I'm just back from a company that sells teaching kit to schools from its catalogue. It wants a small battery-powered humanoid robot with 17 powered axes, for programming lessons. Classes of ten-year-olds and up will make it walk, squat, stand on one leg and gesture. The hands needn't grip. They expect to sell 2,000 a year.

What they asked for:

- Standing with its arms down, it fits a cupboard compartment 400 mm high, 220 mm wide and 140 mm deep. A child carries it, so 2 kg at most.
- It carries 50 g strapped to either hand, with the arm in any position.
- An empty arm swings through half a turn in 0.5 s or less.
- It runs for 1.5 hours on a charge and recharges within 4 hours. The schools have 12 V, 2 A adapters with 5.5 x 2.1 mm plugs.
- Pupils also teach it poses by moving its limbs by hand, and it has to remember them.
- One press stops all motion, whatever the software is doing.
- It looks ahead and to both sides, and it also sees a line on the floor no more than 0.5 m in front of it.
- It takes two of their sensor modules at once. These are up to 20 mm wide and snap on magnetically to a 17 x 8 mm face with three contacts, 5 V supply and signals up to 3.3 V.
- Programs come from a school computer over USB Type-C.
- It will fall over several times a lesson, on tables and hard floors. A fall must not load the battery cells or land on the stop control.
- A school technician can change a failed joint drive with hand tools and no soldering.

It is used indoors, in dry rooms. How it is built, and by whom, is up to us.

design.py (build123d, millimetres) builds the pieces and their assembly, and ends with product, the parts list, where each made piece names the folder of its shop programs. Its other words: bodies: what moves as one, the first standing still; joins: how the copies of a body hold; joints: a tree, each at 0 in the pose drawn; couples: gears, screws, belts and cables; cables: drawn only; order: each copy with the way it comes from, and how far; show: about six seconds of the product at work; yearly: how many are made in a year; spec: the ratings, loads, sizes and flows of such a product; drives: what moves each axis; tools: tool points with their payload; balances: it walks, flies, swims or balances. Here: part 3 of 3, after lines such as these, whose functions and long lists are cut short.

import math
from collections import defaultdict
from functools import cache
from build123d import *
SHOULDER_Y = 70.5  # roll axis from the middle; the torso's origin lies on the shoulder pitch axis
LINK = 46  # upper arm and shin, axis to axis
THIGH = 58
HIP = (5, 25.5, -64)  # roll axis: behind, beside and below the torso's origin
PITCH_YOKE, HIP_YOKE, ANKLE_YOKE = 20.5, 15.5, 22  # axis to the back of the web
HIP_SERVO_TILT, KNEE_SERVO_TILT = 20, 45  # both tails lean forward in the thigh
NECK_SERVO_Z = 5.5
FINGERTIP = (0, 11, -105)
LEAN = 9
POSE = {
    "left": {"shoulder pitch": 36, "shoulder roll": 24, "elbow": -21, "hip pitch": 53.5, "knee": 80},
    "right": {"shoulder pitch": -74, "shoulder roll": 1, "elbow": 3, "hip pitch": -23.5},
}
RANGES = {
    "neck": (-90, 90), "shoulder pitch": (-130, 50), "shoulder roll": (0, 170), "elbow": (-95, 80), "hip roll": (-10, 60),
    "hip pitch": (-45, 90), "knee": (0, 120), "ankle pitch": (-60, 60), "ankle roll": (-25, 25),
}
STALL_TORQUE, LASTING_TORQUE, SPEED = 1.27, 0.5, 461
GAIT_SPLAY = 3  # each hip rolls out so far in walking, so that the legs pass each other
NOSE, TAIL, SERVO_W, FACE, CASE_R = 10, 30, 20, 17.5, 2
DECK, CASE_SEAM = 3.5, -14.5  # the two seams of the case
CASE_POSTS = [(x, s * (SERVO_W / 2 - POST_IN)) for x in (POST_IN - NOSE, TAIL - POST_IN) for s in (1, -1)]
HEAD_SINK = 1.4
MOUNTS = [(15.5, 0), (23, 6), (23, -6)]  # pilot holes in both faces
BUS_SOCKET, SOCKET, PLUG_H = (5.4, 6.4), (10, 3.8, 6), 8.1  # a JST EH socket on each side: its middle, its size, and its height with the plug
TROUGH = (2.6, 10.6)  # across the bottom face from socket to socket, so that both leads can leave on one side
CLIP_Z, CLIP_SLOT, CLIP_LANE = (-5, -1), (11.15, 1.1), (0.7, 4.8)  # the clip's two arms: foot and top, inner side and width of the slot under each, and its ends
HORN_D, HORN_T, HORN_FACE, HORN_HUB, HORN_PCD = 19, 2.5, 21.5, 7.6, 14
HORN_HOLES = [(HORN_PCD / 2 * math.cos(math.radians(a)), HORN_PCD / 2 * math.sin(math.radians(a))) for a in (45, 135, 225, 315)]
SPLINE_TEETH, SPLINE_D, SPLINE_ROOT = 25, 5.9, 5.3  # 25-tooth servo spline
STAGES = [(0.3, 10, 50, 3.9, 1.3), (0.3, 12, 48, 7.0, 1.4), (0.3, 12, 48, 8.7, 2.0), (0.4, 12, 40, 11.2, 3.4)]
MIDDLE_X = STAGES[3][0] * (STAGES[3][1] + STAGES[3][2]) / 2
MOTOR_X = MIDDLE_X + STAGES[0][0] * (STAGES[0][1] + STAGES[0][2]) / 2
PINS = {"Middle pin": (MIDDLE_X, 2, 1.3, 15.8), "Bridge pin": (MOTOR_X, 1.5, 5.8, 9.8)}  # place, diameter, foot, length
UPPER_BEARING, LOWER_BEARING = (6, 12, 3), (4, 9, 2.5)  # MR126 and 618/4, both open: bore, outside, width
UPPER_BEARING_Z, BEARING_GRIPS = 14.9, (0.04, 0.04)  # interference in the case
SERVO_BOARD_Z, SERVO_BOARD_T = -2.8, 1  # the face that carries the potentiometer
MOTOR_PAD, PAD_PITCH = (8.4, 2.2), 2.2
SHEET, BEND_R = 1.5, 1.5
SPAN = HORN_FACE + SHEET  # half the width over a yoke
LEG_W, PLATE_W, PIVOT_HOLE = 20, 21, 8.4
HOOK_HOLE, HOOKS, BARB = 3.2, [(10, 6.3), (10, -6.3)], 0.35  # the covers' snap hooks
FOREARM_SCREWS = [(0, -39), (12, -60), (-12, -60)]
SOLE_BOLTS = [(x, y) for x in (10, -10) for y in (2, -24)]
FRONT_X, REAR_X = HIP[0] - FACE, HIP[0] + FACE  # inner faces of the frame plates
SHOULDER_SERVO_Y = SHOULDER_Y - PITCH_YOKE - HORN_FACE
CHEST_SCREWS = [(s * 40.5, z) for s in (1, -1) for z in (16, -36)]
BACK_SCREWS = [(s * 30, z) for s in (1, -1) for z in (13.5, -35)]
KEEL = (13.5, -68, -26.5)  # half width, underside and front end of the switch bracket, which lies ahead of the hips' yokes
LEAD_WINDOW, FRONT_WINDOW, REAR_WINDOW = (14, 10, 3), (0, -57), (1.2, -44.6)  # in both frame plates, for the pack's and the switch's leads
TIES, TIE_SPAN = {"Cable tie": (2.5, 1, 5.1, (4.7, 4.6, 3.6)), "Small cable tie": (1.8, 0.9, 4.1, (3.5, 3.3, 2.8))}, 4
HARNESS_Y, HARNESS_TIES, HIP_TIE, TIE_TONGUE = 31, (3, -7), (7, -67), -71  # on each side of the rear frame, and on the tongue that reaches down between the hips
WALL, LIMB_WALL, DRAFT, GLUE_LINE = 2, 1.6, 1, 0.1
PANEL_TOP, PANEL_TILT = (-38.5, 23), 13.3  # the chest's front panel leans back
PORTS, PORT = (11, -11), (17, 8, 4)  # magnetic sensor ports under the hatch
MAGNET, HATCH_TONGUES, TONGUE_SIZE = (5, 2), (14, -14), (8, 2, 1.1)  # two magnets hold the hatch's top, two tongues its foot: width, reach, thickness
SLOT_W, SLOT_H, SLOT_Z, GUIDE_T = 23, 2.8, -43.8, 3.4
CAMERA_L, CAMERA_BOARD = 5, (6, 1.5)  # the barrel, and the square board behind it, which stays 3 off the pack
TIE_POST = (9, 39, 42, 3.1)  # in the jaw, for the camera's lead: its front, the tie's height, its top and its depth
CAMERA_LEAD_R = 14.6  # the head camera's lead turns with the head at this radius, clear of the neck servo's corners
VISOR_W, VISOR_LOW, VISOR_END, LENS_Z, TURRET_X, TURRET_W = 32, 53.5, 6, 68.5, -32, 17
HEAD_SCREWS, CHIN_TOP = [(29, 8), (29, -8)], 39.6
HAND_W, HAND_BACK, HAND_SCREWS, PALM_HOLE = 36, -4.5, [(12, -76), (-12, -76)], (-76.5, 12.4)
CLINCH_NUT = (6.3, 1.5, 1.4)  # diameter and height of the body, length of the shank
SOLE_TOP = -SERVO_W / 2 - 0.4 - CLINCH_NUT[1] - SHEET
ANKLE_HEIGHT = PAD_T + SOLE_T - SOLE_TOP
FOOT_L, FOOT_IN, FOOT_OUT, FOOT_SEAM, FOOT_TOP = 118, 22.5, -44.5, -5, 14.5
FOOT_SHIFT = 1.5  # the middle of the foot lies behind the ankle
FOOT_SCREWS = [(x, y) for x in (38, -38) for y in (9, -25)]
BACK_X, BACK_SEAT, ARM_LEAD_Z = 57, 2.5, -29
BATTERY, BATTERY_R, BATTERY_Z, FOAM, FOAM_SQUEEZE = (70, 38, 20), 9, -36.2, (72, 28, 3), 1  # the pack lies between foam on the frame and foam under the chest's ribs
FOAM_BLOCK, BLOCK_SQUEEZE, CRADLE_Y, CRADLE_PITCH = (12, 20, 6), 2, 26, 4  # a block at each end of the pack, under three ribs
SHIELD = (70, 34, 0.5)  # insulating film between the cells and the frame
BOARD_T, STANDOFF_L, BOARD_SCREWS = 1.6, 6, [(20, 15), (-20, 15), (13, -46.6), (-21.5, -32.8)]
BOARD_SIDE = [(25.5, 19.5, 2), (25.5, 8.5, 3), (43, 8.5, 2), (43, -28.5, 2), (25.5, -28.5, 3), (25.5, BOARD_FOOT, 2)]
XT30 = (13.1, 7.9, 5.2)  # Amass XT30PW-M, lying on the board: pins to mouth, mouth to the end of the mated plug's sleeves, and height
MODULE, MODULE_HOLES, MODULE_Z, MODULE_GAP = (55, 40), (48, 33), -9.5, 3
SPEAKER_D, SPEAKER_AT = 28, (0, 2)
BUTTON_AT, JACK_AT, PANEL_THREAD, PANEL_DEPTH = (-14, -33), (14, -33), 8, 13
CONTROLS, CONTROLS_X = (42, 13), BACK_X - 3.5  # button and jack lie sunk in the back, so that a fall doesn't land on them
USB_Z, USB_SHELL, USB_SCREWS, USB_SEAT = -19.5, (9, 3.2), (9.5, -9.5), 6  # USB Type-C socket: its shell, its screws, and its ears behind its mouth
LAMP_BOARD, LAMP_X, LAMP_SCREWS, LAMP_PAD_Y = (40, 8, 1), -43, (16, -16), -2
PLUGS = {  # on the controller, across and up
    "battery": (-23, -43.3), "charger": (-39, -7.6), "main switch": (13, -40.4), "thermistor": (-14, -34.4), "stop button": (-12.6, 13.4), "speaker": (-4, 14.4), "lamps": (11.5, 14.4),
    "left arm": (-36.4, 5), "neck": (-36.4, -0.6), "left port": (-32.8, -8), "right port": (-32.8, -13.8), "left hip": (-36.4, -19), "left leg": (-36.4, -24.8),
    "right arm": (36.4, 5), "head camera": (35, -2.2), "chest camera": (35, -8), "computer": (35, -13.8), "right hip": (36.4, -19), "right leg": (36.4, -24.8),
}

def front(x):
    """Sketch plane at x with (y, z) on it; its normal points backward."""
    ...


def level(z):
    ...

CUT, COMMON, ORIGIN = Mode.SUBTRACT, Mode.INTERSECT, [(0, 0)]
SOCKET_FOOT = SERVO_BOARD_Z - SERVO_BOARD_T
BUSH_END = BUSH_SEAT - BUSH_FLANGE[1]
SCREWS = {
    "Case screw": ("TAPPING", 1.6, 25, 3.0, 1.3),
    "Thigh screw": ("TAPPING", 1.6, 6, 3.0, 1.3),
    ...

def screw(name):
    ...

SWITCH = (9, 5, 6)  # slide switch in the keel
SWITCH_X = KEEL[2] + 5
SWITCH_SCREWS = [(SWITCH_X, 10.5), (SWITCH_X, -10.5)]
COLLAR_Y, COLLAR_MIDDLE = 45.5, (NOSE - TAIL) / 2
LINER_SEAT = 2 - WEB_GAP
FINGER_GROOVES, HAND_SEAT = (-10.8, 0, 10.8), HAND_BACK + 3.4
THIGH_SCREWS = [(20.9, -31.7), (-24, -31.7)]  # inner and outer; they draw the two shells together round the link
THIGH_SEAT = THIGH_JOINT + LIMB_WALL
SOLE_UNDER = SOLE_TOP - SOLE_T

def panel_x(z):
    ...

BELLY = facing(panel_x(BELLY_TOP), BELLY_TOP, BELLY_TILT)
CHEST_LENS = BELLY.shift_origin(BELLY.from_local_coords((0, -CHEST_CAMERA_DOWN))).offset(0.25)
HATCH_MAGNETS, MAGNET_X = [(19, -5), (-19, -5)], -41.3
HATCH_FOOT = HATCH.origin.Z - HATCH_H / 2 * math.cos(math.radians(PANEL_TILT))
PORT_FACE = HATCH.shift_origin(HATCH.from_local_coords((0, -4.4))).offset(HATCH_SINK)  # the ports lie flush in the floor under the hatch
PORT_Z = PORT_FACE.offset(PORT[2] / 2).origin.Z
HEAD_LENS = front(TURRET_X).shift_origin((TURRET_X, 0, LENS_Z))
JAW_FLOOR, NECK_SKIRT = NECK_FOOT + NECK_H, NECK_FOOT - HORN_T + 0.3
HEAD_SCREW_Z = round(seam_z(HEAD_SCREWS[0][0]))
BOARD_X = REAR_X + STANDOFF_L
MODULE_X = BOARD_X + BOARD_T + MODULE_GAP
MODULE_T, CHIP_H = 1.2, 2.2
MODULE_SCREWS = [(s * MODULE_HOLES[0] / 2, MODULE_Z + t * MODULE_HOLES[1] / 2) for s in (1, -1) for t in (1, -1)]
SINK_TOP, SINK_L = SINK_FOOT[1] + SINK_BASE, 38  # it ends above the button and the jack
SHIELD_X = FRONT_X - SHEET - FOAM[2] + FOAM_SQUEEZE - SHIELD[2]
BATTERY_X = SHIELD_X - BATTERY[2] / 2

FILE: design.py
# ================================================================ the links' frames
X, Y, Z = Vector(1, 0, 0), Vector(0, 1, 0), Vector(0, 0, 1)
HANDS = {"left": -1, "right": 1}


def cos(degrees):
    return math.cos(math.radians(degrees))


def leg_drop(pose):
    """How far the ankle lies under the hip."""
    return THIGH * cos(pose["hip pitch"] - LEAN) + LINK * cos(pose["hip pitch"] - LEAN - pose["knee"])


# Both soles lie flat on the floor: that sets the right knee and both ankles.
right_thigh = POSE["right"]["hip pitch"] - LEAN
POSE["right"]["knee"] = right_thigh + math.degrees(math.acos((leg_drop(POSE["left"]) - THIGH * cos(right_thigh)) / LINK))
for pose in POSE.values():
    pose["ankle pitch"] = LEAN - pose["hip pitch"] + pose["knee"]
CROSS, ANKLE_CROSS = HIP_YOKE + PITCH_YOKE, ANKLE_YOKE + PITCH_YOKE
hip_drop = -(Rot(0, -LEAN, 0) * Pos(HIP[0], 0, HIP[2] - CROSS)).position.Z
TORSO = Pos(0, 0, ANKLE_HEIGHT + ANKLE_CROSS + leg_drop(POSE["left"]) + hip_drop) * Rot(0, -LEAN, 0)


def limb_frames(hand, pose):
    """Each link's frame, with its origin on the axis that moves it."""
    s, f = HANDS[hand], {}
    f["shoulder"] = TORSO * Pos(0, s * SHOULDER_Y, 0) * Rot(0, -pose["shoulder pitch"], 0)
    f["upper arm"] = f["shoulder"] * Rot(s * pose["shoulder roll"], 0, 0)
    f["forearm"] = f["upper arm"] * Pos(0, 0, -LINK) * Rot(s * pose["elbow"], 0, 0)
    f["hip"] = TORSO * Pos(HIP[0], s * HIP[1], HIP[2]) * Rot(s * pose.get("hip roll", 0), 0, 0)
    f["thigh"] = f["hip"] * Pos(0, 0, -CROSS) * Rot(0, pose["hip pitch"], 0)
    f["shin"] = f["thigh"] * Pos(0, 0, -THIGH) * Rot(0, -pose["knee"], 0)
    f["ankle"] = f["shin"] * Pos(0, 0, -LINK) * Rot(0, pose["ankle pitch"], 0)
    f["foot"] = f["ankle"] * Pos(0, 0, -ANKLE_CROSS) * Rot(-s * pose.get("ankle roll", 0), 0, 0)
    return {f"{hand} {link}": frame for link, frame in f.items()}


FRAMES = {"torso": TORSO, "head": TORSO, **limb_frames("left", POSE["left"]), **limb_frames("right", POSE["right"])}


def seat(frame, at, normal, along=None):
    """A place in a frame: its origin, its z and its x."""
    return frame * Location(Plane(at, z_dir=normal, x_dir=along))


def point(frame, *at):
    return [round(v, 4) for v in (frame * Pos(*at)).position]


def way(frame, direction):
    return [round(v, 6) for v in (frame * Pos(direction)).position - frame.position]


# ================================================================ placing the copies, with the order in which they go in
places, bodies = defaultdict(list), defaultdict(list, torso=[])
joints, couples, drives, joins, cables, servos = [], [], [], [], [], {}


def put(piece, body, place):
    places[piece].append(place)
    bodies[body].append(f"{piece}-{len(places[piece])}")
    return bodies[body][-1]


def step(copies, frame, direction, travel=30):
    return {"put": [copies] if isinstance(copies, str) else copies, "from": way(frame, direction), "travel": travel}


def group(name, steps, frame=None, direction=Z, travel=40):
    """Built aside, then put in as one."""
    return [{"group": name, "steps": steps}, step("@" + name, frame, direction, travel) if frame else {"put": ["@" + name]}]


def drive_in(piece, body, plane, spots, travel=14):
    """Screws or nuts that bear on the z = 0 of that place."""
    return step([put(piece, body, plane * Pos(x, y)) for x, y in spots], plane, Z, travel)


FLIP = Rot(180, 0, 0)


def socket_place(s):
    return Pos(BUS_SOCKET[0], s * BUS_SOCKET[1], SOCKET_FOOT) * FLIP * Rot(0, 0, 90 - 90 * s)


class Servo:
    """One servo with its gear train. Its case lies on one link and its horn on the next."""

    def __init__(self, name, on, moves, axis, carrier, case, link, leads, plugs, idler=True, clip=True):
        """leads: the way, in the carrier's frame, that its leads leave; plugs: how many of them go in on the bench."""
        self.name, self.case, self.carrier, self.idler = name, case, carrier, idler
        self.driven = driven = moves if carrier == on else on
        local = way(case.inverse(), Vector(link))
        angle = math.degrees(math.atan2(local[1], local[0]))
        self.output = output = case * Rot(0, 0, angle)
        hand, _, kind = name.partition(" ")
        now = POSE.get(hand, {}).get(kind, 0)
        joints.append({"name": name, "type": "hinge", "on": on, "moves": moves, "at": point(case, 0, 0, 0), "axis": axis, "range": [round(v - now, 1) for v in RANGES[kind or name]]})
        sense = round(Vector(axis).dot(Vector(way(case, Z)))) * (1 if carrier == on else -1)

        def fixed(piece, place=Pos()):
            return put(piece, carrier, case * place)

        # The servo is driven to its middle; then the horn goes on in that quarter turn, and on that tooth, which brings the middle of the range within 1.8 degrees of it.
        tooth, middle = 360 / SPLINE_TEETH, sense * (now - sum(RANGES[kind or name]) / 2)
        horn = min((angle + 90 * k for k in range(4)), key=lambda turn: abs(math.remainder(middle - turn, tooth)))
        angle = middle - math.remainder(middle - horn, tooth)
        gear = case * Rot(0, 0, angle)
        gears, driver, x0 = [put("Output gear", driven, gear)], name, 0
        for (_, pinion, wheel, *_), piece, shaft, x in zip(STAGES[::-1], ("Third gear", "Second gear", "First gear", "Motor pinion"), ("third gear", "second gear", "first gear", "rotor"), (MIDDLE_X, MOTOR_X) * 2):
            line, shaft = 0 if x > x0 else 180, f"{name} {shaft}"
            angle = line + 180 + (180 - wheel * (angle - line)) / pinion  # a tooth stands in a gap
            spin = case * Pos(x, 0, 0) * Rot(0, 0, angle % 360)
            gears.append(put(piece, shaft, spin))
            joints.append({"name": shaft, "type": "hinge", "on": carrier, "moves": shaft, "at": point(spin, 0, 0, 0), "axis": way(case, Z)})
            couples.append({"follows": shaft, "drive": driver, "ratio": -wheel / pinion * (sense if driver == name else 1), "between": gears[:-3:-1]})
            driver, x0 = shaft, x
        out, third, second, first, pinion = gears
        can, rotor = fixed("Motor can", Pos(MOTOR_X, 0, 0)), put("Motor shaft", driver, spin)
        body, top, bottom = fixed("Servo body"), fixed("Servo gear cover"), fixed("Servo bottom cover")
        low, high = ([fixed(f"{which} bearing outer", Pos(0, 0, z)), put(f"{which} bearing inner", driven, output * Pos(0, 0, z))] for which, z in (("Lower", DECK - LOWER_BEARING[2]), ("Upper", UPPER_BEARING_Z)))
        pins = [fixed(piece, Pos(x, 0, foot)) for piece, (x, _, foot, _) in PINS.items()]
        board, pot, wiper = fixed("Servo board", Pos(0, 0, SERVO_BOARD_Z) * FLIP), fixed("Potentiometer"), put("Potentiometer rotor", driven, gear)
        bead = fixed("Motor thermistor")
        self.horn, self.sockets = put("Horn", driven, case * Rot(0, 0, horn)), {s: fixed("Bus socket", socket_place(s)) for s in (1, -1)}
        self.exit = round(math.copysign(1, Vector(way(case, Y)).dot(Vector(way(FRAMES[carrier], leads)))))
        self.free = [self.exit, -self.exit]
        clips = [step(fixed("Lead clip", Pos(BUS_SOCKET[0], 0) * Rot(0, 0, 90 - 90 * self.exit)), case, -Z, 16)] if clip else []
        joins.extend([[pinion, rotor, "glue"], [can, body, "glue"], [pot, board, "solder"], [bead, board, "solder"], [bead, can, "glue"], [board, body, "glue"], [wiper, out, "press"], [self.horn, out, "press"],
                      *([pin, body, "press"] for pin in pins), *([socket, board, "solder"] for socket in self.sockets.values()),
                      [low[0], body, "press"], [high[0], top, "press"], [low[1], out, "press"], [high[1], out, "press"]])
        drives.append({"joint": name, "by": [can, rotor], "rated": LASTING_TORQUE, "peak": STALL_TORQUE, "speed": SPEED, "brake": False})
        self.steps = [
            {"put": [body]}, step(low, case, Z, 8),
            step(pins, case, Z, 16), step(first, case, Z, 16),
            *group(f"{name} motor", [{"put": [can, rotor]}, step(pinion, case, Z, 5)], case, -Z, 22),
            step(second, case, Z, 12), step(third, case, Z, 12), step(out, case, Z, 22),
            *group(f"{name} cover", [{"put": [top]}, step(high, case, -Z, 16)], case, Z, 20),
            *group(f"{name} board", [{"put": [board]}, step([pot, wiper], case, Z, 5), step([*self.sockets.values(), bead], case, -Z, 8)], case, -Z, 16),
            *clips, step(bottom, case, -Z, 14), drive_in("Case screw", carrier, case * Pos(0, 0, HEAD_SINK - FACE) * FLIP, CASE_POSTS, 28),
            step(self.horn, case, Z, 8), *(self.plug() for _ in range(plugs)),
        ]
        servos[name] = self

    def plug(self):
        """Straight in from the bottom face, before an idler or a neighbour covers it. The first takes the near socket; the second's lead is then laid across it."""
        s = self.free.pop(0)
        joins.append([put("Bus plug", self.carrier, self.case * socket_place(s)), self.sockets[s], "press"])
        return step(joins[-1][0], self.case, -Z, 30)

    def fit_idler(self):
        """The idler is screwed inside its yoke or plate first; the bush centres it once the servo is in."""
        return [step(put("Idler", self.driven, self.output), self.case, Z, 8), drive_in("Horn screw", self.driven, self.output * Pos(0, 0, -SPAN) * FLIP, HORN_HOLES)]

    def built(self, frame=None, direction=Z, travel=50):
        return group(f"{self.name} servo", self.steps, frame, direction, travel)

    def face(self, which, lift):
        """The horn's side (1) or the idler's (-1), so far outside the case, looking outward."""
        return self.case * Pos(0, 0, which * (FACE + lift)) * (Pos() if which > 0 else FLIP)

    def mount(self, which, piece="Tapping screw", spots=MOUNTS, lift=SHEET, travel=14):
        return drive_in(piece, self.carrier, self.face(which, lift), spots, travel)

    def couple(self):
        """Screws the yoke or the plates to the horn, and puts the bush through the idler."""
        steps = [step(put("Centre screw", self.driven, self.output * Pos(0, 0, HORN_FACE)), self.case, Z, 12), drive_in("Horn screw", self.driven, self.output * Pos(0, 0, SPAN), HORN_HOLES)]
        if self.idler:
            steps += [step(put("Idler bush", self.carrier, self.case), self.case, -Z, 10), drive_in("Long tapping screw", self.carrier, self.case * Pos(0, 0, BUSH_END) * FLIP, ORIGIN)]
        return steps

    def plates(self):
        """A spacer and a link plate on each face; the plates reach past the tail to the next axis."""
        steps, plates = [], []
        for which in (1, -1):
            face = self.face(which, 0)
            plates.append(put("Link plate", self.carrier, face * Pos(LINK, 0, HORN_FACE - FACE) * Rot(0, 0, 180)))
            steps += [step(put("Servo spacer", self.carrier, face), face, Z, 8), step(plates[-1], face, Z, 8), self.mount(which, "Long tapping screw", lift=SPAN - FACE)]
        return steps, plates


def cover(piece, body, place, plate):
    joins.append([put(piece, body, place), plate, "snap"])
    return step(joins[-1][0], place, Z, 8)

def crossed_yokes(piece, body, roll, pitch):
    """A roll yoke and a pitch yoke, bolted back to back."""
    yokes = put(piece, body, roll), put("Pitch yoke", body, pitch)
    return yokes[1], [{"put": [yokes[0]]}, step(yokes[1], pitch, -X), drive_in("Countersunk screw", body, seat(pitch, X * (PITCH_YOKE + SHEET), X, Y), HORN_HOLES, 8),
                      drive_in("Nut", body, seat(pitch, X * (PITCH_YOKE - SHEET), -X, Y), HORN_HOLES, 6)]


def clinched(piece, body, plane, spots, sheet, direction):
    """Fasteners that are pressed into a sheet."""
    fasteners = [put(piece, body, plane * Pos(x, y)) for x, y in spots]
    joins.extend([fastener, sheet, "press"] for fastener in fasteners)
    return step(fasteners, plane, direction, 10)


def tied(piece, body, base, at, leads, outward):
    """A cable tie round that base; its loop starts at that point, and holds leads that run that way on the outward side."""
    joins.append([put(piece, body, seat(FRAMES[body], at, leads, outward.cross(leads))), base, "tie"])
    return {"put": [joins[-1][0]], "in_place": "tied"}


def arm(hand):
    s = HANDS[hand]
    names = [f"{hand} {link}" for link in ("shoulder", "upper arm", "forearm")]
    shoulder, upper, fore = (FRAMES[name] for name in names)
    pitch = Servo(f"{hand} shoulder pitch", "torso", names[0], way(TORSO, -Y), "torso", seat(TORSO, Y * s * SHOULDER_SERVO_Y, Y * s, -Z), way(shoulder, Z), X, 2, idler=False)
    roll = Servo(f"{hand} shoulder roll", *names[:2], way(upper, X * s), names[1], seat(upper, Vector(), -X, -Z), way(shoulder, -Y * s), -Y * s, 0)
    elbow = Servo(f"{hand} elbow", *names[1:], way(fore, X * s), names[2], seat(fore, Vector(), -X, -Z), way(upper, Z), -Y * s, 1)
    upper, fore = (frame * Rot(0, 0, 0 if s < 0 else 180) for frame in (upper, fore))  # the same pieces serve both arms
    bracket, shell, liner, grip = (put(piece, names[2], fore) for piece in ("Forearm bracket", "Forearm shell", "Forearm liner", "Hand"))
    forearm = [*elbow.built(), step(bracket, fore, -Y), elbow.mount(1), elbow.mount(-1), step(shell, fore, -Y, 40), step(liner, fore, Y, 40),
               *(drive_in("Tapping screw", names[2], seat(fore, (x, LINER_SEAT, z), Y), ORIGIN, 30) for x, z in FOREARM_SCREWS), step(grip, fore, Y),
               *(drive_in("Long tapping screw", names[2], seat(fore, (x, HAND_SEAT, z), Y), ORIGIN, 20) for x, z in HAND_SCREWS)]
    fitting, plates = roll.plates()
    whole = [*roll.built(), *fitting, *elbow.fit_idler(), *group(f"{hand} forearm", forearm, upper, -Z), *elbow.couple(), roll.plug(), roll.plug()]
    yoke_copy = put("Pitch yoke", names[0], roll.output)
    hinge = Pos(0, 0, -LINK)
    fronts = plates if s < 0 else plates[::-1]
    return pitch, [
        step(yoke_copy, TORSO, Y * s), *pitch.couple(), *roll.fit_idler(), *group(f"{hand} arm", whole, shoulder, Y * s), *roll.couple(),
        step(put("Arm bridge", names[1], upper), upper, -Y, 15), cover("Arm cover", names[1], seat(upper * hinge, -X * SPAN, -X, Z), fronts[0]),
        cover("Mirrored arm cover", names[1], seat(upper * hinge, X * SPAN, X, Z), fronts[1]),
        *(cover("Pivot cover", names[0], roll.output * flip * Pos(0, 0, SPAN), yoke_copy) for flip in (Pos(), FLIP)),
    ]


ANKLE_TIE = (HOOKS[0][1] + 1.1, SPAN - TIE_SPAN / 2, -HOOKS[0][0])  # through the spare hook hole in the pitch yoke's inner leg, and round that leg's rear edge: behind, inward and up


def leg(hand):
    s = HANDS[hand]
    names = [f"{hand} {link}" for link in ("hip", "thigh", "shin", "ankle", "foot")]
    hip, thigh, shin, ankle, foot = (FRAMES[name] for name in names)
    roll = Servo(f"{hand} hip roll", "torso", names[0], way(hip, X * s), "torso", seat(TORSO, (HIP[0], s * HIP[1], HIP[2]), -X, Z), way(hip, -Z), -Y * s, 1, clip=False)
    pitch = Servo(f"{hand} hip pitch", *names[:2], way(thigh, Y), names[1], seat(thigh * Rot(0, HIP_SERVO_TILT, 0), Vector(), Y * s, -Z), way(hip, Z), X, 1)
    knee = Servo(f"{hand} knee", *names[1:3], way(thigh, -Y), names[1], seat(thigh * Pos(0, 0, -THIGH) * Rot(0, -KNEE_SERVO_TILT, 0), Vector(), Y * s, Z), way(shin, -Z), X, 2)
    tilt = Servo(f"{hand} ankle pitch", *names[2:4], way(shin, Y), names[2], seat(shin, -Z * LINK, Y * s, Z), way(ankle, -Z), X, 1)
    rock = Servo(f"{hand} ankle roll", *names[3:], way(foot, -X * s), names[4], seat(foot, Vector(), -X, Y * s), way(ankle, Z), Z, 0)
    hip_yoke, hip_cross = crossed_yokes("Hip roll yoke", names[0], roll.output, pitch.output)
    ankle_yoke, ankle_cross = crossed_yokes("Ankle roll yoke", names[3], rock.output, tilt.output)
    link, shell, rear = (put(piece, names[1], thigh) for piece in ("Thigh link", f"{hand.title()} thigh front", f"{hand.title()} thigh rear"))
    turned_foot = foot * Rot(0, 0, 0 if s < 0 else 180)
    shoe = foot * Pos(FOOT_SHIFT, 0, 0) * Rot(0, 0, 0 if s < 0 else 180)
    bracket, top, pad = put("Foot bracket", names[4], turned_foot), put("Foot shell", names[4], shoe), put("Sole pad", names[4], shoe)
    sole, toe = (put(f"{hand.title()} {piece}", names[4], foot * Pos(FOOT_SHIFT, 0, 0)) for piece in ("sole", "toe"))
    joins.extend([[toe, sole, "glue"], [pad, sole, "glue"]])
    fitting, plates = tilt.plates()
    nuts = clinched("Clinch nut", names[4], turned_foot * Pos(0, 0, SOLE_TOP + SHEET), SOLE_BOLTS, bracket, Z)
    steps = [
        {"put": [link]}, *pitch.built(pitch.case, -X), pitch.mount(1), pitch.mount(-1), *knee.built(knee.case, -X), knee.mount(1), knee.mount(-1),
        step(shell, thigh, -X, 40), step(rear, thigh, X), drive_in("Thigh screw", names[1], thigh * Location(front(THIGH_SEAT)), [(-s * y, z) for y, z in THIGH_SCREWS], 25),
        *group(f"{hand} shin", [*tilt.built(), *fitting, *knee.fit_idler()], shin, -Z), *knee.couple(), tilt.plug(),
        *group(f"{hand} hip yokes", [*hip_cross, *pitch.fit_idler(), *roll.fit_idler()], hip, Z), *pitch.couple(),
        *group(f"{hand} ankle yokes", [*ankle_cross, *tilt.fit_idler(), *rock.fit_idler()], ankle, -Z), *tilt.couple(),
        *group(f"{hand} foot core", [*rock.built(), *group(f"{hand} foot bracket", [{"put": [bracket]}, nuts], foot, -Z), rock.mount(1), rock.mount(-1), rock.plug()], foot, -Z), *rock.couple(),
        tied("Small cable tie", names[3], ankle_yoke, Vector(ANKLE_TIE[0], -s * ANKLE_TIE[1], ANKLE_TIE[2]), Z, X),
        step(top, foot, -Z), *group(f"{hand} sole", [{"put": [sole]}, step(toe, foot, -Z, 12)], foot, -Z),
        drive_in("Countersunk screw", names[4], turned_foot * Pos(0, 0, SOLE_UNDER) * FLIP, [(x, -y) for x, y in SOLE_BOLTS]),
        drive_in("Tapping screw", names[4], shoe * Pos(0, 0, FOOT_SEAM - SHEET) * FLIP, [(x, -y) for x, y in FOOT_SCREWS], 20), step(pad, foot, -Z, 8),
        cover("Pivot cover", names[0], pitch.output * Pos(0, 0, SPAN), hip_yoke), cover("Shin cover", names[2], knee.output * Pos(0, 0, SPAN), plates[0]),
        cover("Pivot cover", names[3], tilt.output * Pos(0, 0, SPAN), ankle_yoke),
    ]
    return roll, [roll.plug(), *group(f"{hand} leg", steps, hip, -Z), *roll.couple(), tied("Small cable tie", "torso", "Rear frame-1", Vector(REAR_X + SHEET, s * HIP_TIE[0], HIP_TIE[1]), Z, -X)]


def on_torso(plane):
    return TORSO * Location(plane)


def trunk(piece, place=Pos()):
    return put(piece, "torso", TORSO * place)


def glued(copy, base, direction, travel=15):
    joins.append([copy, base, "glue"])
    return step(copy, TORSO, direction, travel)


def frame_steps(shoulders, hips, neck):
    """Each plate takes its own servos first; then the hip servos join the two plates."""
    plate, rear, pack = trunk("Front frame"), trunk("Rear frame"), trunk("Battery", Pos(BATTERY_X, 0, BATTERY_Z))
    switch, foam = trunk("Main switch", Pos(SWITCH_X, 0, KEEL[1])), trunk("Foam pad", Location(front(SHIELD_X + SHIELD[2])) * Pos(0, BATTERY_Z))
    standoffs = clinched("Standoff", "torso", on_torso(front(REAR_X)), BOARD_SCREWS + BACK_SCREWS, rear, -Z)
    collars = [step(trunk("Shoulder collar", place), TORSO, Y * s, 15) for s, place in ((-1, Pos()), (1, Pos(0, 0, 2 * COLLAR_MIDDLE) * FLIP))]
    shield = trunk("Battery shield", Location(front(SHIELD_X)) * Pos(0, BATTERY_Z))
    blocks = [trunk("Foam block", Location(front(BATTERY_X - BATTERY[2] / 2 - FOAM_BLOCK[2])) * Pos(s * CRADLE_Y, BATTERY_Z)) for s in (1, -1)]
    edging = [{"put": [trunk("Grommet edging", Location(front(x)) * Pos(*at))], "in_place": "wound"} for x, at in ((FRONT_X - SHEET, FRONT_WINDOW), (REAR_X, REAR_WINDOW))]
    return [
        {"put": [plate]}, edging[0], *shoulders[0].built(TORSO, X), shoulders[0].mount(-1), *neck.built(TORSO, Z), neck.mount(-1, spots=MOUNTS[1:], travel=70),
        step(switch, TORSO, -Z, 12), drive_in("Horn screw", "torso", TORSO * Pos(0, 0, KEEL[1] - 0.6) * FLIP, SWITCH_SCREWS),
        drive_in("Nut", "torso", TORSO * Pos(0, 0, KEEL[1] + SHEET), SWITCH_SCREWS, 6),
        *(item for servo in hips for item in (*servo.built(TORSO, X), servo.mount(1, "Sunk tapping screw"))),
        *group("rear frame", [{"put": [rear]}, standoffs, edging[1], *shoulders[1].built(TORSO, Y), shoulders[1].mount(-1)], TORSO, X, 60), *(servo.mount(-1, "Sunk tapping screw") for servo in hips),
        *collars, glued(foam, plate, -X), glued(shield, foam, -X), glued(pack, shield, -X, 30), *(glued(block, pack, -X) for block in blocks),
    ]


def harness_steps():
    """At both sides the leads are tied to the rear frame, well clear of the driver's way to the chest's screws. The upper right tie holds two, the others three."""
    return [tied("Small cable tie" if (s, z) == (1, HARNESS_TIES[0]) else "Cable tie", "torso", "Rear frame-1", Vector(REAR_X + SHEET, s * HARNESS_Y, z), Y, -X) for s in (1, -1) for z in HARNESS_TIES]


def board_steps():
    board = trunk("Controller board", Location(front(BOARD_X)))
    spacers = [trunk("Module spacer", Location(front(BOARD_X + BOARD_T)) * Pos(y, z)) for y, z in MODULE_SCREWS]
    module, top = trunk("Linux module", Location(front(MODULE_X)) * Pos(0, MODULE_Z)), MODULE_X + MODULE_T
    joins.extend([spacer, board, "solder"] for spacer in spacers)
    stack = [{"put": [board]}, step(spacers, TORSO, X), step(module, TORSO, X), glued(trunk("Thermal pad", Location(front(top + CHIP_H)) * Pos(0, MODULE_Z)), module, X),
             step(trunk("Heat sink", Location(front(top)) * Pos(0, MODULE_Z)), TORSO, X), drive_in("Module screw", "torso", on_torso(front(top + SINK_TOP)), MODULE_SCREWS, 25)]
    return [*group("controller", stack, TORSO, X), drive_in("Frame screw", "torso", on_torso(front(BOARD_X + BOARD_T)), BOARD_SCREWS)]


def shell_steps():
    chest, back, hatch = trunk("Chest"), trunk("Back"), trunk("Hatch")
    magnets = [[trunk("Magnet", Location(front(x)) * Pos(y, z)) for y, z in HATCH_MAGNETS] for x in (MAGNET_X + 0.1, MAGNET_X - MAGNET[1])]
    joins.extend([*pair, "magnet"] for pair in zip(*magnets))
    chest_steps = [
        {"put": [chest]}, glued(trunk("Light guide"), chest, X), glued(trunk("Camera", Location(CHEST_LENS)), chest, -BELLY.z_dir),
        *(glued(trunk("Sensor port", Location(PORT_FACE) * Pos(y, 0)), chest, -X) for y in PORTS), *(glued(magnet, chest, -X) for magnet in magnets[0]),
        step(trunk("Lamp board", seat(Pos(), (LAMP_X + LAMP_BOARD[2], 0, SLOT_Z), -X, Y)), TORSO, X), drive_in("Tapping screw", "torso", on_torso(front(LAMP_X + LAMP_BOARD[2])), [(y, SLOT_Z) for y in LAMP_SCREWS]),
    ]
    back_steps = [{"put": [back]}, glued(trunk("Speaker", Location(front(BACK_X - WALL - 1)) * Pos(*SPEAKER_AT)), back, -X)]
    for piece, at in (("Stop button", BUTTON_AT), ("Charging jack", JACK_AT)):
        back_steps += [step(trunk(piece, Location(front(CONTROLS_X)) * Pos(*at)), TORSO, X, 20), step(trunk("Panel nut", Location(front(CONTROLS_X - WALL - 2)) * Pos(*at)), TORSO, -X, 15)]
    back_steps += [step(trunk("USB socket", Location(front(BACK_X)) * Pos(0, USB_Z)), TORSO, -X, 15),
                   drive_in("Tapping screw", "torso", seat(TORSO, (BACK_X - USB_SEAT - SHEET, 0, USB_Z), -X, Y), [(y, 0) for y in USB_SCREWS])]
    hatch_steps = group("hatch", [{"put": [hatch]}, *(glued(magnet, hatch, X) for magnet in magnets[1])], TORSO, Z, 15)
    hatch_steps[1]["turn"] = {"at": point(TORSO, panel_x(HATCH_FOOT) + 1.4, 0, HATCH_FOOT - 0.4), "axis": way(TORSO, -Y), "angle": PANEL_TILT}
    return [
        *group("chest", chest_steps, TORSO, -X, 70), *harness_steps(), drive_in("Long tapping screw", "torso", on_torso(front(FRONT_X + SHEET)), CHEST_SCREWS, 60), *board_steps(),
        *group("back", back_steps, TORSO, X, 60), drive_in("Frame screw", "torso", on_torso(front(BOARD_X + BACK_SEAT)), BACK_SCREWS, 40), *hatch_steps,
    ]


def head_steps(neck):
    post, jaw, chin, crown, visor, mouth = (put(piece, "head", TORSO) for piece in ("Neck", "Jaw", "Chin", "Crown", "Visor", "Mouth"))
    camera = put("Camera", "head", on_torso(HEAD_LENS))
    face = [{"put": [crown]}, glued(mouth, crown, -X), *group("visor", [{"put": [visor]}, glued(camera, visor, -X)], TORSO, Z)]
    joins.append([visor, crown, "glue"])
    return [
        step(put("Centre screw", "head", neck.output * Pos(0, 0, HORN_FACE)), TORSO, Z, 12), step(post, TORSO, Z), *group("jaw", [{"put": [jaw]}, glued(chin, jaw, -Z)], TORSO, Z),
        drive_in("Neck screw", "head", on_torso(level(JAW_FLOOR + WALL)), HORN_HOLES), tied("Small cable tie", "head", jaw, Vector(TIE_POST[0], 0, TIE_POST[1]), Z, X), *group("crown", face, TORSO, Z),
        drive_in("Tapping screw", "head", TORSO * Pos(0, 0, HEAD_SCREW_Z - SHEET) * FLIP, HEAD_SCREWS, 25),
    ]


neck_servo = Servo("neck", "torso", "head", way(TORSO, Z), "torso", seat(TORSO, Z * NECK_SERVO_Z, Z, -X), way(TORSO, X), -Y, 1, idler=False, clip=False)
arms, legs = [arm(hand) for hand in HANDS], [leg(hand) for hand in HANDS]
order = [*frame_steps([servo for servo, _ in arms], [servo for servo, _ in legs], neck_servo), *(item for _, steps in legs + arms for item in steps),
         *head_steps(neck_servo), *shell_steps()]

# ================================================================ cables
BUS, POWER, THIN, MOTOR_LEAD = 1.3, 2.4, 1, 0.8  # thickness of the flat leads: 3 x 22 AWG, 2 x 14 AWG, 28 AWG; single 26 AWG
BEND_RATIO, LEAD_REACH = 3.1, 14.5
LANES = [BUS_SOCKET[0] + s * sum(CLIP_LANE) / 2 for s in (-1, 1)]  # the two leads of a servo lie side by side in its trough and its clip
CLIP_Y, PAST_CLIP = CLIP_SLOT[0] + CLIP_SLOT[1] / 2, 3.4
PLUG_END = SOCKET_FOOT - PLUG_H
LEAD_Z = PLUG_END - 4.2


def spots(frame, s, *corners):
    """Corners (x, outward, z) in a link's frame, for the left (-1) or the right (1)."""
    return [(frame * Pos(x, s * out, z)).position for x, out, z in corners]


def laid(d, body, corners):
    """A run that is fixed in one link, rounded at its corners, as (body, point, direction)."""
    ways = [(b - a).normalized() for a, b in zip(corners, corners[1:])]
    run = [(body, corners[0], ways[0])]
    for corner, before, after in zip(corners[1:], ways, ways[1:]):
        back = BEND_RATIO * d * math.tan(math.radians(before.get_angle(after)) / 2)
        run += [(body, corner - before * back, before), (body, corner + after * back, after)]
    run.append((body, corners[-1], ways[-1]))
    return [stop for stop, last in zip(run, [None, *run]) if not last or (stop[1] - last[1]).length > 0.05]


def slack(start, end, length, straight, bulge):
    """A free loop of that length across a joint, long enough for its whole range. It leaves each grip straight, and hangs out that way in both links' frames."""
    (first, a, out), (second, b, into) = start, end
    away = (Vector(way(FRAMES[first], bulge)) + Vector(way(FRAMES[second], bulge))).normalized()
    short, long = 0, 2 * length
    for _ in range(12):
        rise = (short + long) / 2
        curve = Edge.make_bezier(a, a + out * straight, (a + b) / 2 + away * rise, b - into * straight, b)
        short, long = (rise, long) if curve.length < length else (short, rise)
    return [(first if t < 0.5 else second, curve @ t, curve % t) for t in (0.15, 0.3, 0.7, 0.85)]


def loop(name, s=1):
    length, straight, (x, out, z) = LOOPS[name]
    return length, straight, Vector(x, s * out, z)


def cable(d, cores, *parts):
    """Runs as (body, corners), with a loop between each two."""
    runs = [laid(d, *part) for part in parts[::2]]
    stops = runs[0] + [stop for before, sizes, after in zip(runs, parts[1::2], runs[1:]) for stop in slack(before[-1], after[0], *sizes) + after]
    cables.append({"d": d, "cores": cores, "finish": "black rubber", "through": [[body, [round(v, 4) for v in at], [round(v, 4) for v in along]] for body, at, along in stops]})


def beside(name, *corners):
    """Corners in a servo's frame, on the side where its leads leave."""
    return spots(servos[name].case, servos[name].exit, *corners)


def lead(name, lane, far=False):
    """From a servo's plug out at its side, in the lane nearer to the axis (0) or to the tail (1). From the far socket it comes through the trough."""
    x, y = max(LANES[lane], TROUGH[0] + 2 if far else 0), BUS_SOCKET[1] * (-1 if far else 1)
    return beside(name, (x, y, PLUG_END), (x, y, LEAD_Z), (LANES[lane], LEAD_REACH, LEAD_Z))


def clipped(name, lane, far=False, end=CLIP_Z[1] + 0.5):
    """The same, then up the wall and through the clip."""
    x = LANES[lane]
    return lead(name, lane, far) + beside(name, (x, LEAD_REACH, CLIP_Z[0] - 4.9), (x, CLIP_Y, CLIP_Z[0] - 2.4), (x, CLIP_Y, end))


def plug(name, rise):
    y, z = PLUGS[name]
    return spots(TORSO, 1, (BOARD_X + BOARD_T, y, z), (BOARD_X + BOARD_T + rise, y, z))


def in_torso(*corners, s=1):
    return spots(TORSO, s, *corners)


BOARD_ROUND = BOARD_SIDE[2][0] + 1.5
LAYERS = [REAR_X - BUS / 2, REAR_X - 1.5 * BUS, REAR_X - 2 * BUS - THIN / 2]  # under a tie, from the frame forward


def harness(name, rise, z0, z1, tie, x):
    """From a plug round the board's edge, from the height z0 to z1, and inward through the upper (0) or the lower (1) tie."""
    z, s = HARNESS_TIES[tie], math.copysign(1, PLUGS[name][0])
    return plug(name, rise) + in_torso((BOARD_X + BOARD_T + rise, BOARD_ROUND, z0), (x, BOARD_ROUND, z1), (x, HARNESS_Y + 4.5, z), (x, HARNESS_Y - 5.5, z), s=s)


for servo in servos.values():
    for s in (1, -1):
        x, y = MOTOR_PAD
        cable(MOTOR_LEAD, 1, (servo.carrier, spots(servo.case, s, (x, y, SOCKET_FOOT), (x, y, -6), (12.4, 5, -9.7), (12.6, 5, -13.4), (MOTOR_X - 3.7, 5, -13.4))))

# Every loop across a joint lies between two grips, a servo's clip or a tie: its free length, its ends' stiffness, and the way it hangs out (back, outward, up)
LOOPS = {
    "shoulder": (105, 28, (4, 1, -1)), "elbow": (55, 24, (-5, -1, 1)), "hip": (80, 30, (1, 1, -1)), "leg": (85, 18, (1, 1, 0)), "knee": (75, 28, (1, 1, 3)),
    "ankle pitch": (60, 20, (3, 1, 1)), "ankle roll": (40, 12, (3, 0, -2)), "neck": (50, 36, (5, 1, 3)),
}
for hand, s in HANDS.items():
    link = {name: f"{hand} {name}" for name in ("upper arm", "forearm", "thigh", "shin", "ankle", "foot")}
    thigh, ankle = FRAMES[link["thigh"]], FRAMES[link["ankle"]]
    shoulder, roll, elbow, hip, pitch, knee, tilt, rock = (f"{hand} {name}" for name in list(RANGES)[1:])
    (near, tail), (tie_y, tie_z) = LANES, HIP_TIE
    cable(BUS, 3, ("torso", harness(f"{hand} arm", 12.5, 5, 5, 0, LAYERS[0]) + in_torso((LAYERS[0], SHOULDER_SERVO_Y + LEAD_Z, -near), s=s) + lead(shoulder, 0)[::-1]))
    cable(BUS, 3, ("torso", clipped(shoulder, 1, True, PAST_CLIP) + beside(shoulder, (16, 13, PAST_CLIP)) + in_torso((15.5, 36, ARM_LEAD_Z), (15.5, 50, ARM_LEAD_Z), (18, 52.5, ARM_LEAD_Z - 2), s=s)), loop("shoulder", s),
          (link["upper arm"], (clipped(roll, 1, True, PAST_CLIP) + beside(roll, (17, 13.5, PAST_CLIP), (18, 15, -2)))[::-1]))
    cable(BUS, 3, (link["upper arm"], clipped(roll, 0, False, 8) + beside(roll, (16, CLIP_Y, 8))), loop("elbow", s), (link["forearm"], clipped(elbow, 0)[::-1]))
    cable(BUS, 3, ("torso", harness(f"{hand} hip", 12.5, -19, -13, 1, LAYERS[0]) + in_torso((LAYERS[0], 19, -31.5), (21.1, 10.7, -33), s=s) + lead(hip, 1)[::-1]))
    cable(BUS, 3, ("torso", lead(hip, 0, True)[:2] + in_torso((LAYERS[0], tie_y, HIP[2] + near), (LAYERS[0], tie_y, TIE_TONGUE), s=s)), loop("hip", s), (link["thigh"], clipped(pitch, 0)[::-1]))
    cable(BUS, 3, ("torso", harness(f"{hand} leg", 12.5, -24.8, -17, 1, LAYERS[1])
                   + in_torso((19, 22, -31.5), (18.8, 12.8, -32), (18.8, 12.8, -47), (19.5, tie_y, -57), (LAYERS[1], tie_y, tie_z + 3), (LAYERS[1], tie_y, TIE_TONGUE), s=s)), loop("leg", s),
          (link["thigh"], beside(pitch, (tail - 1, CLIP_Y + 4.5, -9.8), (tail, CLIP_Y, -9.8), (tail, CLIP_Y, PAST_CLIP)) + spots(thigh, s, (13, 4, -17), (8, 4, -35)) + clipped(knee, 1, True, PAST_CLIP)[::-1]))
    cable(BUS, 3, (link["thigh"], clipped(knee, 0)), loop("knee", s), (link["shin"], clipped(tilt, 1, True)[::-1]))
    x, y, z = LEG_W / 2 + BUS / 2, -ANKLE_TIE[1], ANKLE_TIE[2]
    cable(BUS, 3, (link["shin"], clipped(tilt, 0)), loop("ankle pitch", s), (link["ankle"], spots(ankle, s, (x, y, z + 1.5), (x, y, z - 1.5))), loop("ankle roll", s),
          (link["foot"], (clipped(rock, 0, False, PAST_CLIP + 1) + beside(rock, (near - 5, CLIP_Y + 0.5, PAST_CLIP + 1)))[::-1]))
    back = PORT_FACE.offset(PORT[2]).origin.X + 0.1  # both ports' leads leave the board on the left
    run = harness("left port", 10, -3.9, -1, 0, LAYERS[2]) if s < 0 else harness("right port", 10, -13.8, -9, 1, LAYERS[2])
    cable(THIN, 3, ("torso", run + in_torso((17.6, -22 + 2 * s, 13), (-14, -20 + 2 * s, 13), (-34, -14, -10 if s > 0 else -6))
                 + in_torso(*([(-34, 0, -10)] if s > 0 else []), (-37.6, PORTS[0], -14), (-37.6, PORTS[0], PORT_Z), (back, PORTS[0], PORT_Z), s=s)))

cable(BUS, 3, ("torso", harness("neck", 12.5, -0.6, 2, 0, LAYERS[1]) + in_torso((19, -5, 2), (16, -4, -16.5), (-4.6, -5.5, -16.5)) + beside("neck", (4.65, BUS_SOCKET[1], PLUG_END))))
(y, z), x = PLUGS["battery"], BOARD_X + BOARD_T + XT30[2] / 2
turn = y + XT30[0] + XT30[1] + BEND_RATIO * POWER  # the bend begins behind the plug's sleeves
cable(POWER, 2, ("torso", in_torso((x, y + XT30[0], z), (x, turn, z), (12, turn, z), (2, 3.5, -57), (-16, 3.5, -57), (-21.5, 3.5, -52.5))))
cable(THIN, 2, ("torso", plug("thermistor", 9.4) + in_torso((38.5, 2.6, -47.6), (18, 2, -47.8), (6, -5, -55), (-16, -5, -57), (-21.5, -5, -53.6))))
cable(THIN, 2, ("torso", plug("main switch", 8.7) + in_torso((38.5, 6.4, -47.6), (18, 6, -47.8), (9, 0, -58.5), (SWITCH_X, 0, -58.5), (SWITCH_X, 0, KEEL[1] + SWITCH[2]))))
# The four leads of the back shell lie in service loops, so that it can be held 60 off its seat while they are plugged in.
TERMINAL_X = CONTROLS_X - PANEL_DEPTH - 0.6
cable(BUS, 2, ("torso", plug("charger", 17) + in_torso((47, -39, 6), (47, -29, 6), (47, -27, -24), (44, -22, -39.5), (43.5, 3, -39.5), (TERMINAL_X, 6, JACK_AT[1]), (TERMINAL_X, *JACK_AT))))
cable(THIN, 2, ("torso", plug("stop button", 10.5) + in_torso((45, -23, 12), (51, -23, 0), (51, -38, -2), (51, -38, -20), (51, -23, -20), (43, -22.5, -22), (TERMINAL_X, -21, BUTTON_AT[1]), (TERMINAL_X, *BUTTON_AT))))
cable(THIN, 2, ("torso", plug("speaker", 12) + in_torso((43, 23, 13), (44, 23, -16), (51, 23, -16), (51, 22.5, 13), (46, 13, 13), (46, 3, 12), (BACK_X - WALL - 4.2, 3, 11))))
cable(THIN, 4, ("torso", plug("computer", 20) + in_torso((51, 38, 6), (51, 29, 6), (51, 29, -24.6), (50.4, 11, -24.6), (46.6, 7, -27.5), (46.6, 0, -27.5), (BACK_X - USB_SEAT - 2.4, 0, USB_Z - 3))))
cable(THIN, 5, ("torso", plug("lamps", 9.5) + in_torso((39, 8, 20), (20, 9, 20.6), (19, 19, 19.5), (-14, 18, 15), (-38, 18, -12), (-38.4, 18, -30), (-38.6, 0, SLOT_Z - LAMP_PAD_Y), (LAMP_X + LAMP_BOARD[2], 0, SLOT_Z - LAMP_PAD_Y))))
depth = CAMERA_L + CAMERA_BOARD[1]
cable(THIN, 4, ("torso", harness("chest camera", 9.5, -8, -8, 1, LAYERS[2]) + in_torso((16, 16, -31), (14, 3, -32), (12, -3, -50), (-4, -3, -59.5), (-22, -3, -59.5), (-30, -10, -58))
             + spots(on_torso(CHEST_LENS), 1, (-10, 0, depth - 0.8), (-CAMERA_BOARD[0] / 2, 0, depth - 0.8))))
x = TIE_POST[0] + TIE_POST[3] + THIN / 2
cable(THIN, 4, ("torso", harness("head camera", 9.5, -2.2, 0, 0, LAYERS[1]) + in_torso((20, 20, 2), (18, 15, 0))), loop("neck"),
      ("head", in_torso((CAMERA_LEAD_R, 0, 24), (CAMERA_LEAD_R, 0, 32), (x, 0, 36), (x, 0, 50), (-10, 0, LENS_Z), (TURRET_X + depth, 0, LENS_Z))))

SILVER, BLACK, BRIGHT = "#b4b8b9 paint", "#1d2024 plastic", "aluminium"
SHELLS = ["Chest", "Back", "Hatch", "Crown", "Jaw", "Neck", "Pivot cover", "Shin cover", "Arm cover", "Mirrored arm cover", "Arm bridge", "Forearm shell", "Hand",
          "Left thigh front", "Right thigh front", "Left thigh rear", "Right thigh rear", "Foot shell", "Left sole", "Right sole"]
BRACKETS = ["Pitch yoke", "Hip roll yoke", "Ankle roll yoke", "Link plate", "Thigh link", "Forearm bracket", "Foot bracket", "Front frame", "Rear frame", "Shoulder collar"]
MADE = {
    **dict.fromkeys(SHELLS, ("PC-ABS", SILVER)),
    **dict.fromkeys(["Forearm liner", "Mouth", "Chin", "Left toe", "Right toe"], ("PC-ABS", BLACK)),
    **dict.fromkeys(BRACKETS, ("aluminium 5052-H32", BRIGHT)),
    **dict.fromkeys(["Servo gear cover", "Servo body", "Servo bottom cover", "Servo spacer"], ("PA6-GF30", BLACK)),
    **dict.fromkeys(["Motor pinion", "First gear", "Second gear", "Third gear", "Output gear"], ("alloy steel 42CrMo4", "steel")),
    **dict.fromkeys(["Servo board", "Controller board", "Lamp board"], ("FR4", "green")),
    "Visor": ("PC", "#14181d plastic"), "Light guide": ("PC", "#55606e plastic"), **dict.fromkeys(["Idler bush", "Lead clip"], ("acetal (POM)", BLACK)),
    **dict.fromkeys(["Horn", "Idler"], ("aluminium 6061-T6", "black anodised aluminium")),
    "Sole pad": ("rubber", "black rubber"), **dict.fromkeys(["Foam pad", "Foam block"], ("foam", "black foam")), "Battery shield": ("PC", BLACK),
    "Heat sink": ("aluminium 6063-T6", "black anodised aluminium"),
}


def folder(piece):
    return piece.lower().replace(" ", "_")


def thread(male, d, pitch, z0, z1):
    return {"male": male, "d": d, "pitch": pitch, "from": [0, 0, z0], "to": [0, 0, z1]}


def bought(name, material, finish, grams, *threads):
    return {"bought": name, "material": material, "finish": finish, "grams": grams, **({"threads": list(threads)} if threads else {})}


MOTOR = "brushed DC motor 15.4 x 14.5, 7.4 V, 20500 rpm, 7.5 mN m and 2.2 A stalled, shaft with a flat"
SENSOR = "rotary potentiometer 10k, hollow D shaft, 11 mm"
BOUGHT = {
    **{name: {"bought": f"{standard} {'M' * (standard != 'TAPPING')}{d}x{length}", "finish": "blackened steel"} for name, (standard, d, length, *_) in SCREWS.items()},
    "Centre screw": bought("flanged button head screw ISO 7380-2 M3x6", "steel", "blackened steel", 0.6, thread(True, 3, 0.5, 0, -6)),
    "Countersunk screw": {"bought": "ISO10642 M2x5"},
    "Sunk tapping screw": bought("countersunk thread-forming screw for plastics 2 x 6, cross recess", "steel", "blackened steel", 0.14, thread(True, 2, -0.9, -1, -6.1)),
    "Cable tie": {**bought("cable tie 2.5 x 100, nylon, 80 N", "PA6", BLACK, 0.15), "flexible": True},
    "Small cable tie": {**bought("cable tie 1.8 x 71, nylon, 45 N", "PA6", BLACK, 0.08), "flexible": True},
    "Grommet edging": {**bought("grommet edging for 1.5 sheet, nylon, cut 43 long", "PA6", BLACK, 0.15), "flexible": True},
    "Thermal pad": bought("thermal pad 15 x 15 x 1, soft silicone, 5 W/m K", "silicone", "#7f8a99 rubber", 0.7),
    "Nut": {"bought": "ISO4032 M2"},
    "Clinch nut": bought("self-clinching nut M2, for sheet from 1.4", "zinc steel", "zinc steel", 0.4, thread(False, 2, 0.4, CLINCH_NUT[1], -CLINCH_NUT[2])),
    "Standoff": {"bought": f"STANDOFF M2.5x{STANDOFF_L}"},
    **{pin: bought(f"hardened needle roller {d} x {length}, DIN 5402 G2", "hardened steel, 60 HRC", "ground steel", round(0.0062 * d * d * length, 2)) for pin, (_, d, _, length) in PINS.items()},
    "Bus socket": bought("board socket JST B3B-EH-A, 3 poles, 3 A lasting", "plastic", BLACK, 0.25),
    "Bus plug": bought("lead plug JST EHR-3, 3 poles, 3 A lasting, crimped on 22 AWG", "plastic", BLACK, 0.2),
    "Motor can": bought(MOTOR, "steel", "zinc steel", 13),
    "Motor shaft": bought(MOTOR, "steel", "steel", 0.1),
    "Motor thermistor": bought("NTC thermistor 10k, 2 mm bead on insulated legs, to 150 C", "plastic", "#2b4f8f plastic", 0.03),
    "Potentiometer": bought(SENSOR, "plastic", "#2b4f8f plastic", 0.4),
    "Potentiometer rotor": bought(SENSOR, "plastic", "white plastic", 0.1),
    "Upper bearing outer": bought("open ball bearing MR126, 6 x 12 x 3", "steel", "steel", 0.75),
    "Upper bearing inner": bought("open ball bearing MR126, 6 x 12 x 3", "steel", "steel", 0.5),
    "Lower bearing outer": bought("open ball bearing 618/4, 4 x 9 x 2.5", "steel", "steel", 0.4),
    "Lower bearing inner": bought("open ball bearing 618/4, 4 x 9 x 2.5", "steel", "steel", 0.25),
    "Battery": bought("lithium-ion pack 7.4 V 3500 mAh, 2 x 18650, 10 A lasting and 20 A peak, with protection board and thermistor", "lithium cells", "#2a63b8 plastic", 130),
    "Linux module": bought("compute module 55 x 40, 5 V 5 W, with Wi-Fi and Bluetooth radio", "FR4", "green", 16),
    "Module spacer": bought("solder-on spacer M2.5 x 3", "brass", "tin", 0.4, thread(False, 2.5, 0.45, MODULE_GAP, 0)),
    "Camera": bought("USB camera module, 10 mm barrel, 5 V 0.5 W", "plastic", "#101214 plastic", 3),
    "Sensor port": bought("magnetic spring-contact socket, 3 pins, 5 V 1 A", "plastic", BLACK, 2),
    "Magnet": {"bought": f"MAGNET {MAGNET[0]}x{MAGNET[1]}"},
    "Speaker": bought("loudspeaker 28 x 5, 8 ohm, 2 W", "steel", "zinc steel", 6),
    "Stop button": bought("latching push button M8, push to open and push again to close, 12 V 0.5 A", "brass", "chrome", 3, thread(True, PANEL_THREAD, 1, 0, -8)),
    "Charging jack": bought("DC panel socket 5.5 x 2.1, M8, 12 V 2 A", "brass", "chrome", 3, thread(True, PANEL_THREAD, 1, 0, -8)),
    "USB socket": bought("USB Type-C panel socket with two ears and a lead, USB 2.0 device, 5 V", "plastic", BLACK, 3),
    "Panel nut": bought("panel nut M8 x 1", "brass", "chrome", 0.7, thread(False, PANEL_THREAD, 1, 0, 2)),
    "Main switch": bought("slide switch with ears, 12 V 0.5 A", "plastic", "#27407a plastic", 1),
}


def copies(piece):
    shape = screw(piece) if piece in SCREWS else globals()["make_" + folder(piece)]()
    return [place * shape for place in places[piece]]


def move(seconds, **angles):
    named = {name.replace("_", " "): angle for name, angle in angles.items()}
    return {"move": {name: round(angle - POSE.get(name.partition(" ")[0], {}).get(name.partition(" ")[2], 0), 1) for name, angle in named.items()}, "seconds": seconds}


def both_sides(**angles):
    return {f"{hand}_{name}": angle for hand in HANDS for name, angle in angles.items()}


def stride(first, second):
    """A walking step, with the first hand's leg ahead."""
    step_pose = {f"{hand}_{name}": angle for hand, pose in ((first, POSE["left"]), (second, POSE["right"])) for name, angle in pose.items()}
    return {**step_pose, **both_sides(hip_roll=GAIT_SPLAY, ankle_roll=GAIT_SPLAY)}


if __name__ == "__main__":
    assembly = Compound(children=[
        *copies("Chest"),  # Chest
        *copies("Back"),  # Back
        *copies("Hatch"),  # Hatch
        *copies("Crown"),  # Crown
        *copies("Jaw"),  # Jaw
        *copies("Neck"),  # Neck
        *copies("Pivot cover"),  # Pivot cover
        *copies("Shin cover"),  # Shin cover
        *copies("Arm cover"),  # Arm cover
        *copies("Mirrored arm cover"),  # Mirrored arm cover
        *copies("Arm bridge"),  # Arm bridge
        *copies("Forearm shell"),  # Forearm shell
        *copies("Hand"),  # Hand
        *copies("Left thigh front"),  # Left thigh front
        *copies("Right thigh front"),  # Right thigh front
        *copies("Left thigh rear"),  # Left thigh rear
        *copies("Right thigh rear"),  # Right thigh rear
        *copies("Foot shell"),  # Foot shell
        *copies("Left sole"),  # Left sole
        *copies("Right sole"),  # Right sole
        *copies("Forearm liner"),  # Forearm liner
        *copies("Mouth"),  # Mouth
        *copies("Chin"),  # Chin
        *copies("Left toe"),  # Left toe
        *copies("Right toe"),  # Right toe
        *copies("Pitch yoke"),  # Pitch yoke
        *copies("Hip roll yoke"),  # Hip roll yoke
        *copies("Ankle roll yoke"),  # Ankle roll yoke
        *copies("Link plate"),  # Link plate
        *copies("Thigh link"),  # Thigh link
        *copies("Forearm bracket"),  # Forearm bracket

        *copies("Foot bracket"),  # Foot bracket
        *copies("Front frame"),  # Front frame
        *copies("Rear frame"),  # Rear frame
        *copies("Shoulder collar"),  # Shoulder collar
        *copies("Servo gear cover"),  # Servo gear cover
        *copies("Servo body"),  # Servo body
        *copies("Servo bottom cover"),  # Servo bottom cover
        *copies("Servo spacer"),  # Servo spacer
        *copies("Motor pinion"),  # Motor pinion
        *copies("First gear"),  # First gear
        *copies("Second gear"),  # Second gear
        *copies("Third gear"),  # Third gear
        *copies("Output gear"),  # Output gear
        *copies("Servo board"),  # Servo board
        *copies("Controller board"),  # Controller board
        *copies("Lamp board"),  # Lamp board
        *copies("Visor"),  # Visor
        *copies("Light guide"),  # Light guide
        *copies("Idler bush"),  # Idler bush
        *copies("Lead clip"),  # Lead clip
        *copies("Horn"),  # Horn
        *copies("Idler"),  # Idler
        *copies("Sole pad"),  # Sole pad
        *copies("Foam pad"),  # Foam pad
        *copies("Foam block"),  # Foam block
        *copies("Battery shield"),  # Battery shield
        *copies("Heat sink"),  # Heat sink
        *copies("Case screw"),  # Case screw
        *copies("Thigh screw"),  # Thigh screw
        *copies("Horn screw"),  # Horn screw
        *copies("Neck screw"),  # Neck screw
        *copies("Tapping screw"),  # Tapping screw
        *copies("Long tapping screw"),  # Long tapping screw
        *copies("Module screw"),  # Module screw
        *copies("Frame screw"),  # Frame screw
        *copies("Centre screw"),  # Centre screw
        *copies("Countersunk screw"),  # Countersunk screw
        *copies("Sunk tapping screw"),  # Sunk tapping screw
        *copies("Cable tie"),  # Cable tie
        *copies("Small cable tie"),  # Small cable tie
        *copies("Grommet edging"),  # Grommet edging
        *copies("Thermal pad"),  # Thermal pad
        *copies("Nut"),  # Nut
        *copies("Clinch nut"),  # Clinch nut
        *copies("Standoff"),  # Standoff
        *copies("Middle pin"),  # Middle pin
        *copies("Bridge pin"),  # Bridge pin
        *copies("Motor can"),  # Motor can
        *copies("Motor shaft"),  # Motor shaft
        *copies("Motor thermistor"),  # Motor thermistor
        *copies("Bus socket"),  # Bus socket
        *copies("Bus plug"),  # Bus plug
        *copies("Potentiometer"),  # Potentiometer
        *copies("Potentiometer rotor"),  # Potentiometer rotor
        *copies("Upper bearing outer"),  # Upper bearing outer
        *copies("Upper bearing inner"),  # Upper bearing inner
        *copies("Lower bearing outer"),  # Lower bearing outer
        *copies("Lower bearing inner"),  # Lower bearing inner
        *copies("Battery"),  # Battery
        *copies("Linux module"),  # Linux module
        *copies("Module spacer"),  # Module spacer
        *copies("Camera"),  # Camera
        *copies("Sensor port"),  # Sensor port
        *copies("Magnet"),  # Magnet
        *copies("Speaker"),  # Speaker
        *copies("Stop button"),  # Stop button
        *copies("Charging jack"),  # Charging jack
        *copies("USB socket"),  # USB socket
        *copies("Panel nut"),  # Panel nut
        *copies("Main switch"),  # Main switch
    ])

product = {
    "name": "Educational humanoid robot, 17 axes",
    "yearly": 2000,
    "pieces": {**{piece: {"folder": folder(piece), "material": material, "finish": finish} for piece, (material, finish) in MADE.items()},
               **BOUGHT},
    "bodies": dict(bodies),
    # "glue" is solvent cement for the shells' inserts, epoxy for the motors and their thermistors, the servo boards, cameras, ports, magnets and speaker, retaining compound for the pinions,
    # and peelable tape for the pads, the foam and the battery. The chest's cradle holds the battery once that is on, and the heat sink's screws the thermal pad.
    "joins": joins,
    # The ranges are the controller's and lie within each servo's end stops; where an elbow or a hip would meet another link, the controller ends the move sooner.
    "joints": joints,
    "couples": couples,
    "drives": drives,
    "tools": [{"on": f"Hand-{k + 1}", "at": point(FRAMES[f"{hand} forearm"], 0, -s * FINGERTIP[1], FINGERTIP[2]), "payload_kg": 0.05} for k, (hand, s) in enumerate(HANDS.items())],
    "balances": True,
    # Rails: the pack gives 7.4 V, 10 A lasting and 20 A at its peak, through a right-angle XT30 plug and a 15 A fuse on the controller.
    #   Servo rail, 7.4 V: switched by Q1, which lets it rise in 3 ms with under 3 A, and measured by a shunt. The motion controller shares out 9 A lasting, and 18 A for a second, by the limits that it sends to the servos.
    #   Seven chains of three servos at most, each on its own EH plug and 3 A time-lag fuse: 2.4 A at the rated torques, and 6 A at the peak, which a servo gives for one second.
    #     Each arm: shoulder pitch, shoulder roll, elbow. Each hip: roll, pitch. Each leg: knee, ankle pitch, ankle roll. The neck.
    #   5 V 3 A: step-down U1, from the pack or the adapter, which the main switch enables through a divider of its own. It feeds the Linux module, the amplifier, the lamps, both cameras through a fuse,
    #     and the sensor ports through the 0.85 A limiter U12.
    #   3.3 V 0.6 A: U2, for the motion controller, its memory, the inertial sensor and the magnetometer.
    # Motors: each on two leads from the 4 A H-bridge of its own servo board, which regulates the current to 2 A at most. There are no brakes and no fan.
    #   That board reads its potentiometer, the motor's current, the bus's volts and a thermistor that is bonded to the motor's can. It sums the current's square over time:
    #   2 A lasts a second, and the root mean square over 10 s stays within 0.6 A, which leaves the can at 84 C and the winding at 100 C. It lets go when the can reaches 90 C.
    #   When the bus falls under 4 V, two transistors short the motor; a capacitor that the bus has charged keeps them on.
    # Stop button: it latches open, in series with the drive of Q1, so a press or a broken lead cuts the servo rail whatever the controller does.
    #   After a stop, and after the main switch is turned on, the rail stays off until the controller is told to start; it stays off while an adapter is in.
    # Plugs with two poles, none of which fits another's socket: battery XT30, charger PH, main switch ZH, stop button GH, thermistor SH, speaker PicoBlade.
    # Cameras: a USB lead each to the hub U6. Sensor ports: a three-core lead each, for signals up to 3.3 V; any contact may be bridged to any other.
    # USB socket: a computer plugged in there takes the module's USB port from the hub, to load programs or, with the stop latched at power-up, the module's system.
    # Charging jack: from a 12 V 2 A adapter, through a 3 A fuse, to the charger U9: 8.4 V 1.5 A, cut off above 15 V and by the pack's thermistor.
    #   The adapter feeds the logic ahead of the charger, and the red lamp: lit while charging, dark when full, blinking on a fault, with the main switch on or off.
    "cables": cables,
    # Each servo is greased, closed and tested as a unit. Every bus plug goes in straight from the bottom face while that is open, and its lead is then pressed under the clip's arm.
    # The harness is tied down before the chest's screws are driven, and the controller goes in after them.
    "order": order,
    "show": [
        move(1.2, **stride("right", "left"), neck=30),
        move(1.2, **both_sides(shoulder_pitch=0, shoulder_roll=90, elbow=60, hip_pitch=40, knee=62, ankle_pitch=31, hip_roll=14, ankle_roll=14), neck=-60),
        move(1.2, **both_sides(shoulder_pitch=-10, shoulder_roll=130, elbow=-20, hip_roll=GAIT_SPLAY, ankle_roll=GAIT_SPLAY), neck=60),
        move(1.2, **both_sides(shoulder_pitch=-100, shoulder_roll=20, elbow=-40, hip_pitch=54, knee=81, ankle_pitch=36), neck=0),
        move(1.2, **stride("left", "right")),
    ],
    "spec": {"grams": 1730, "volts": 7.4, "watts": 15, "run_hours": 1.5},
}
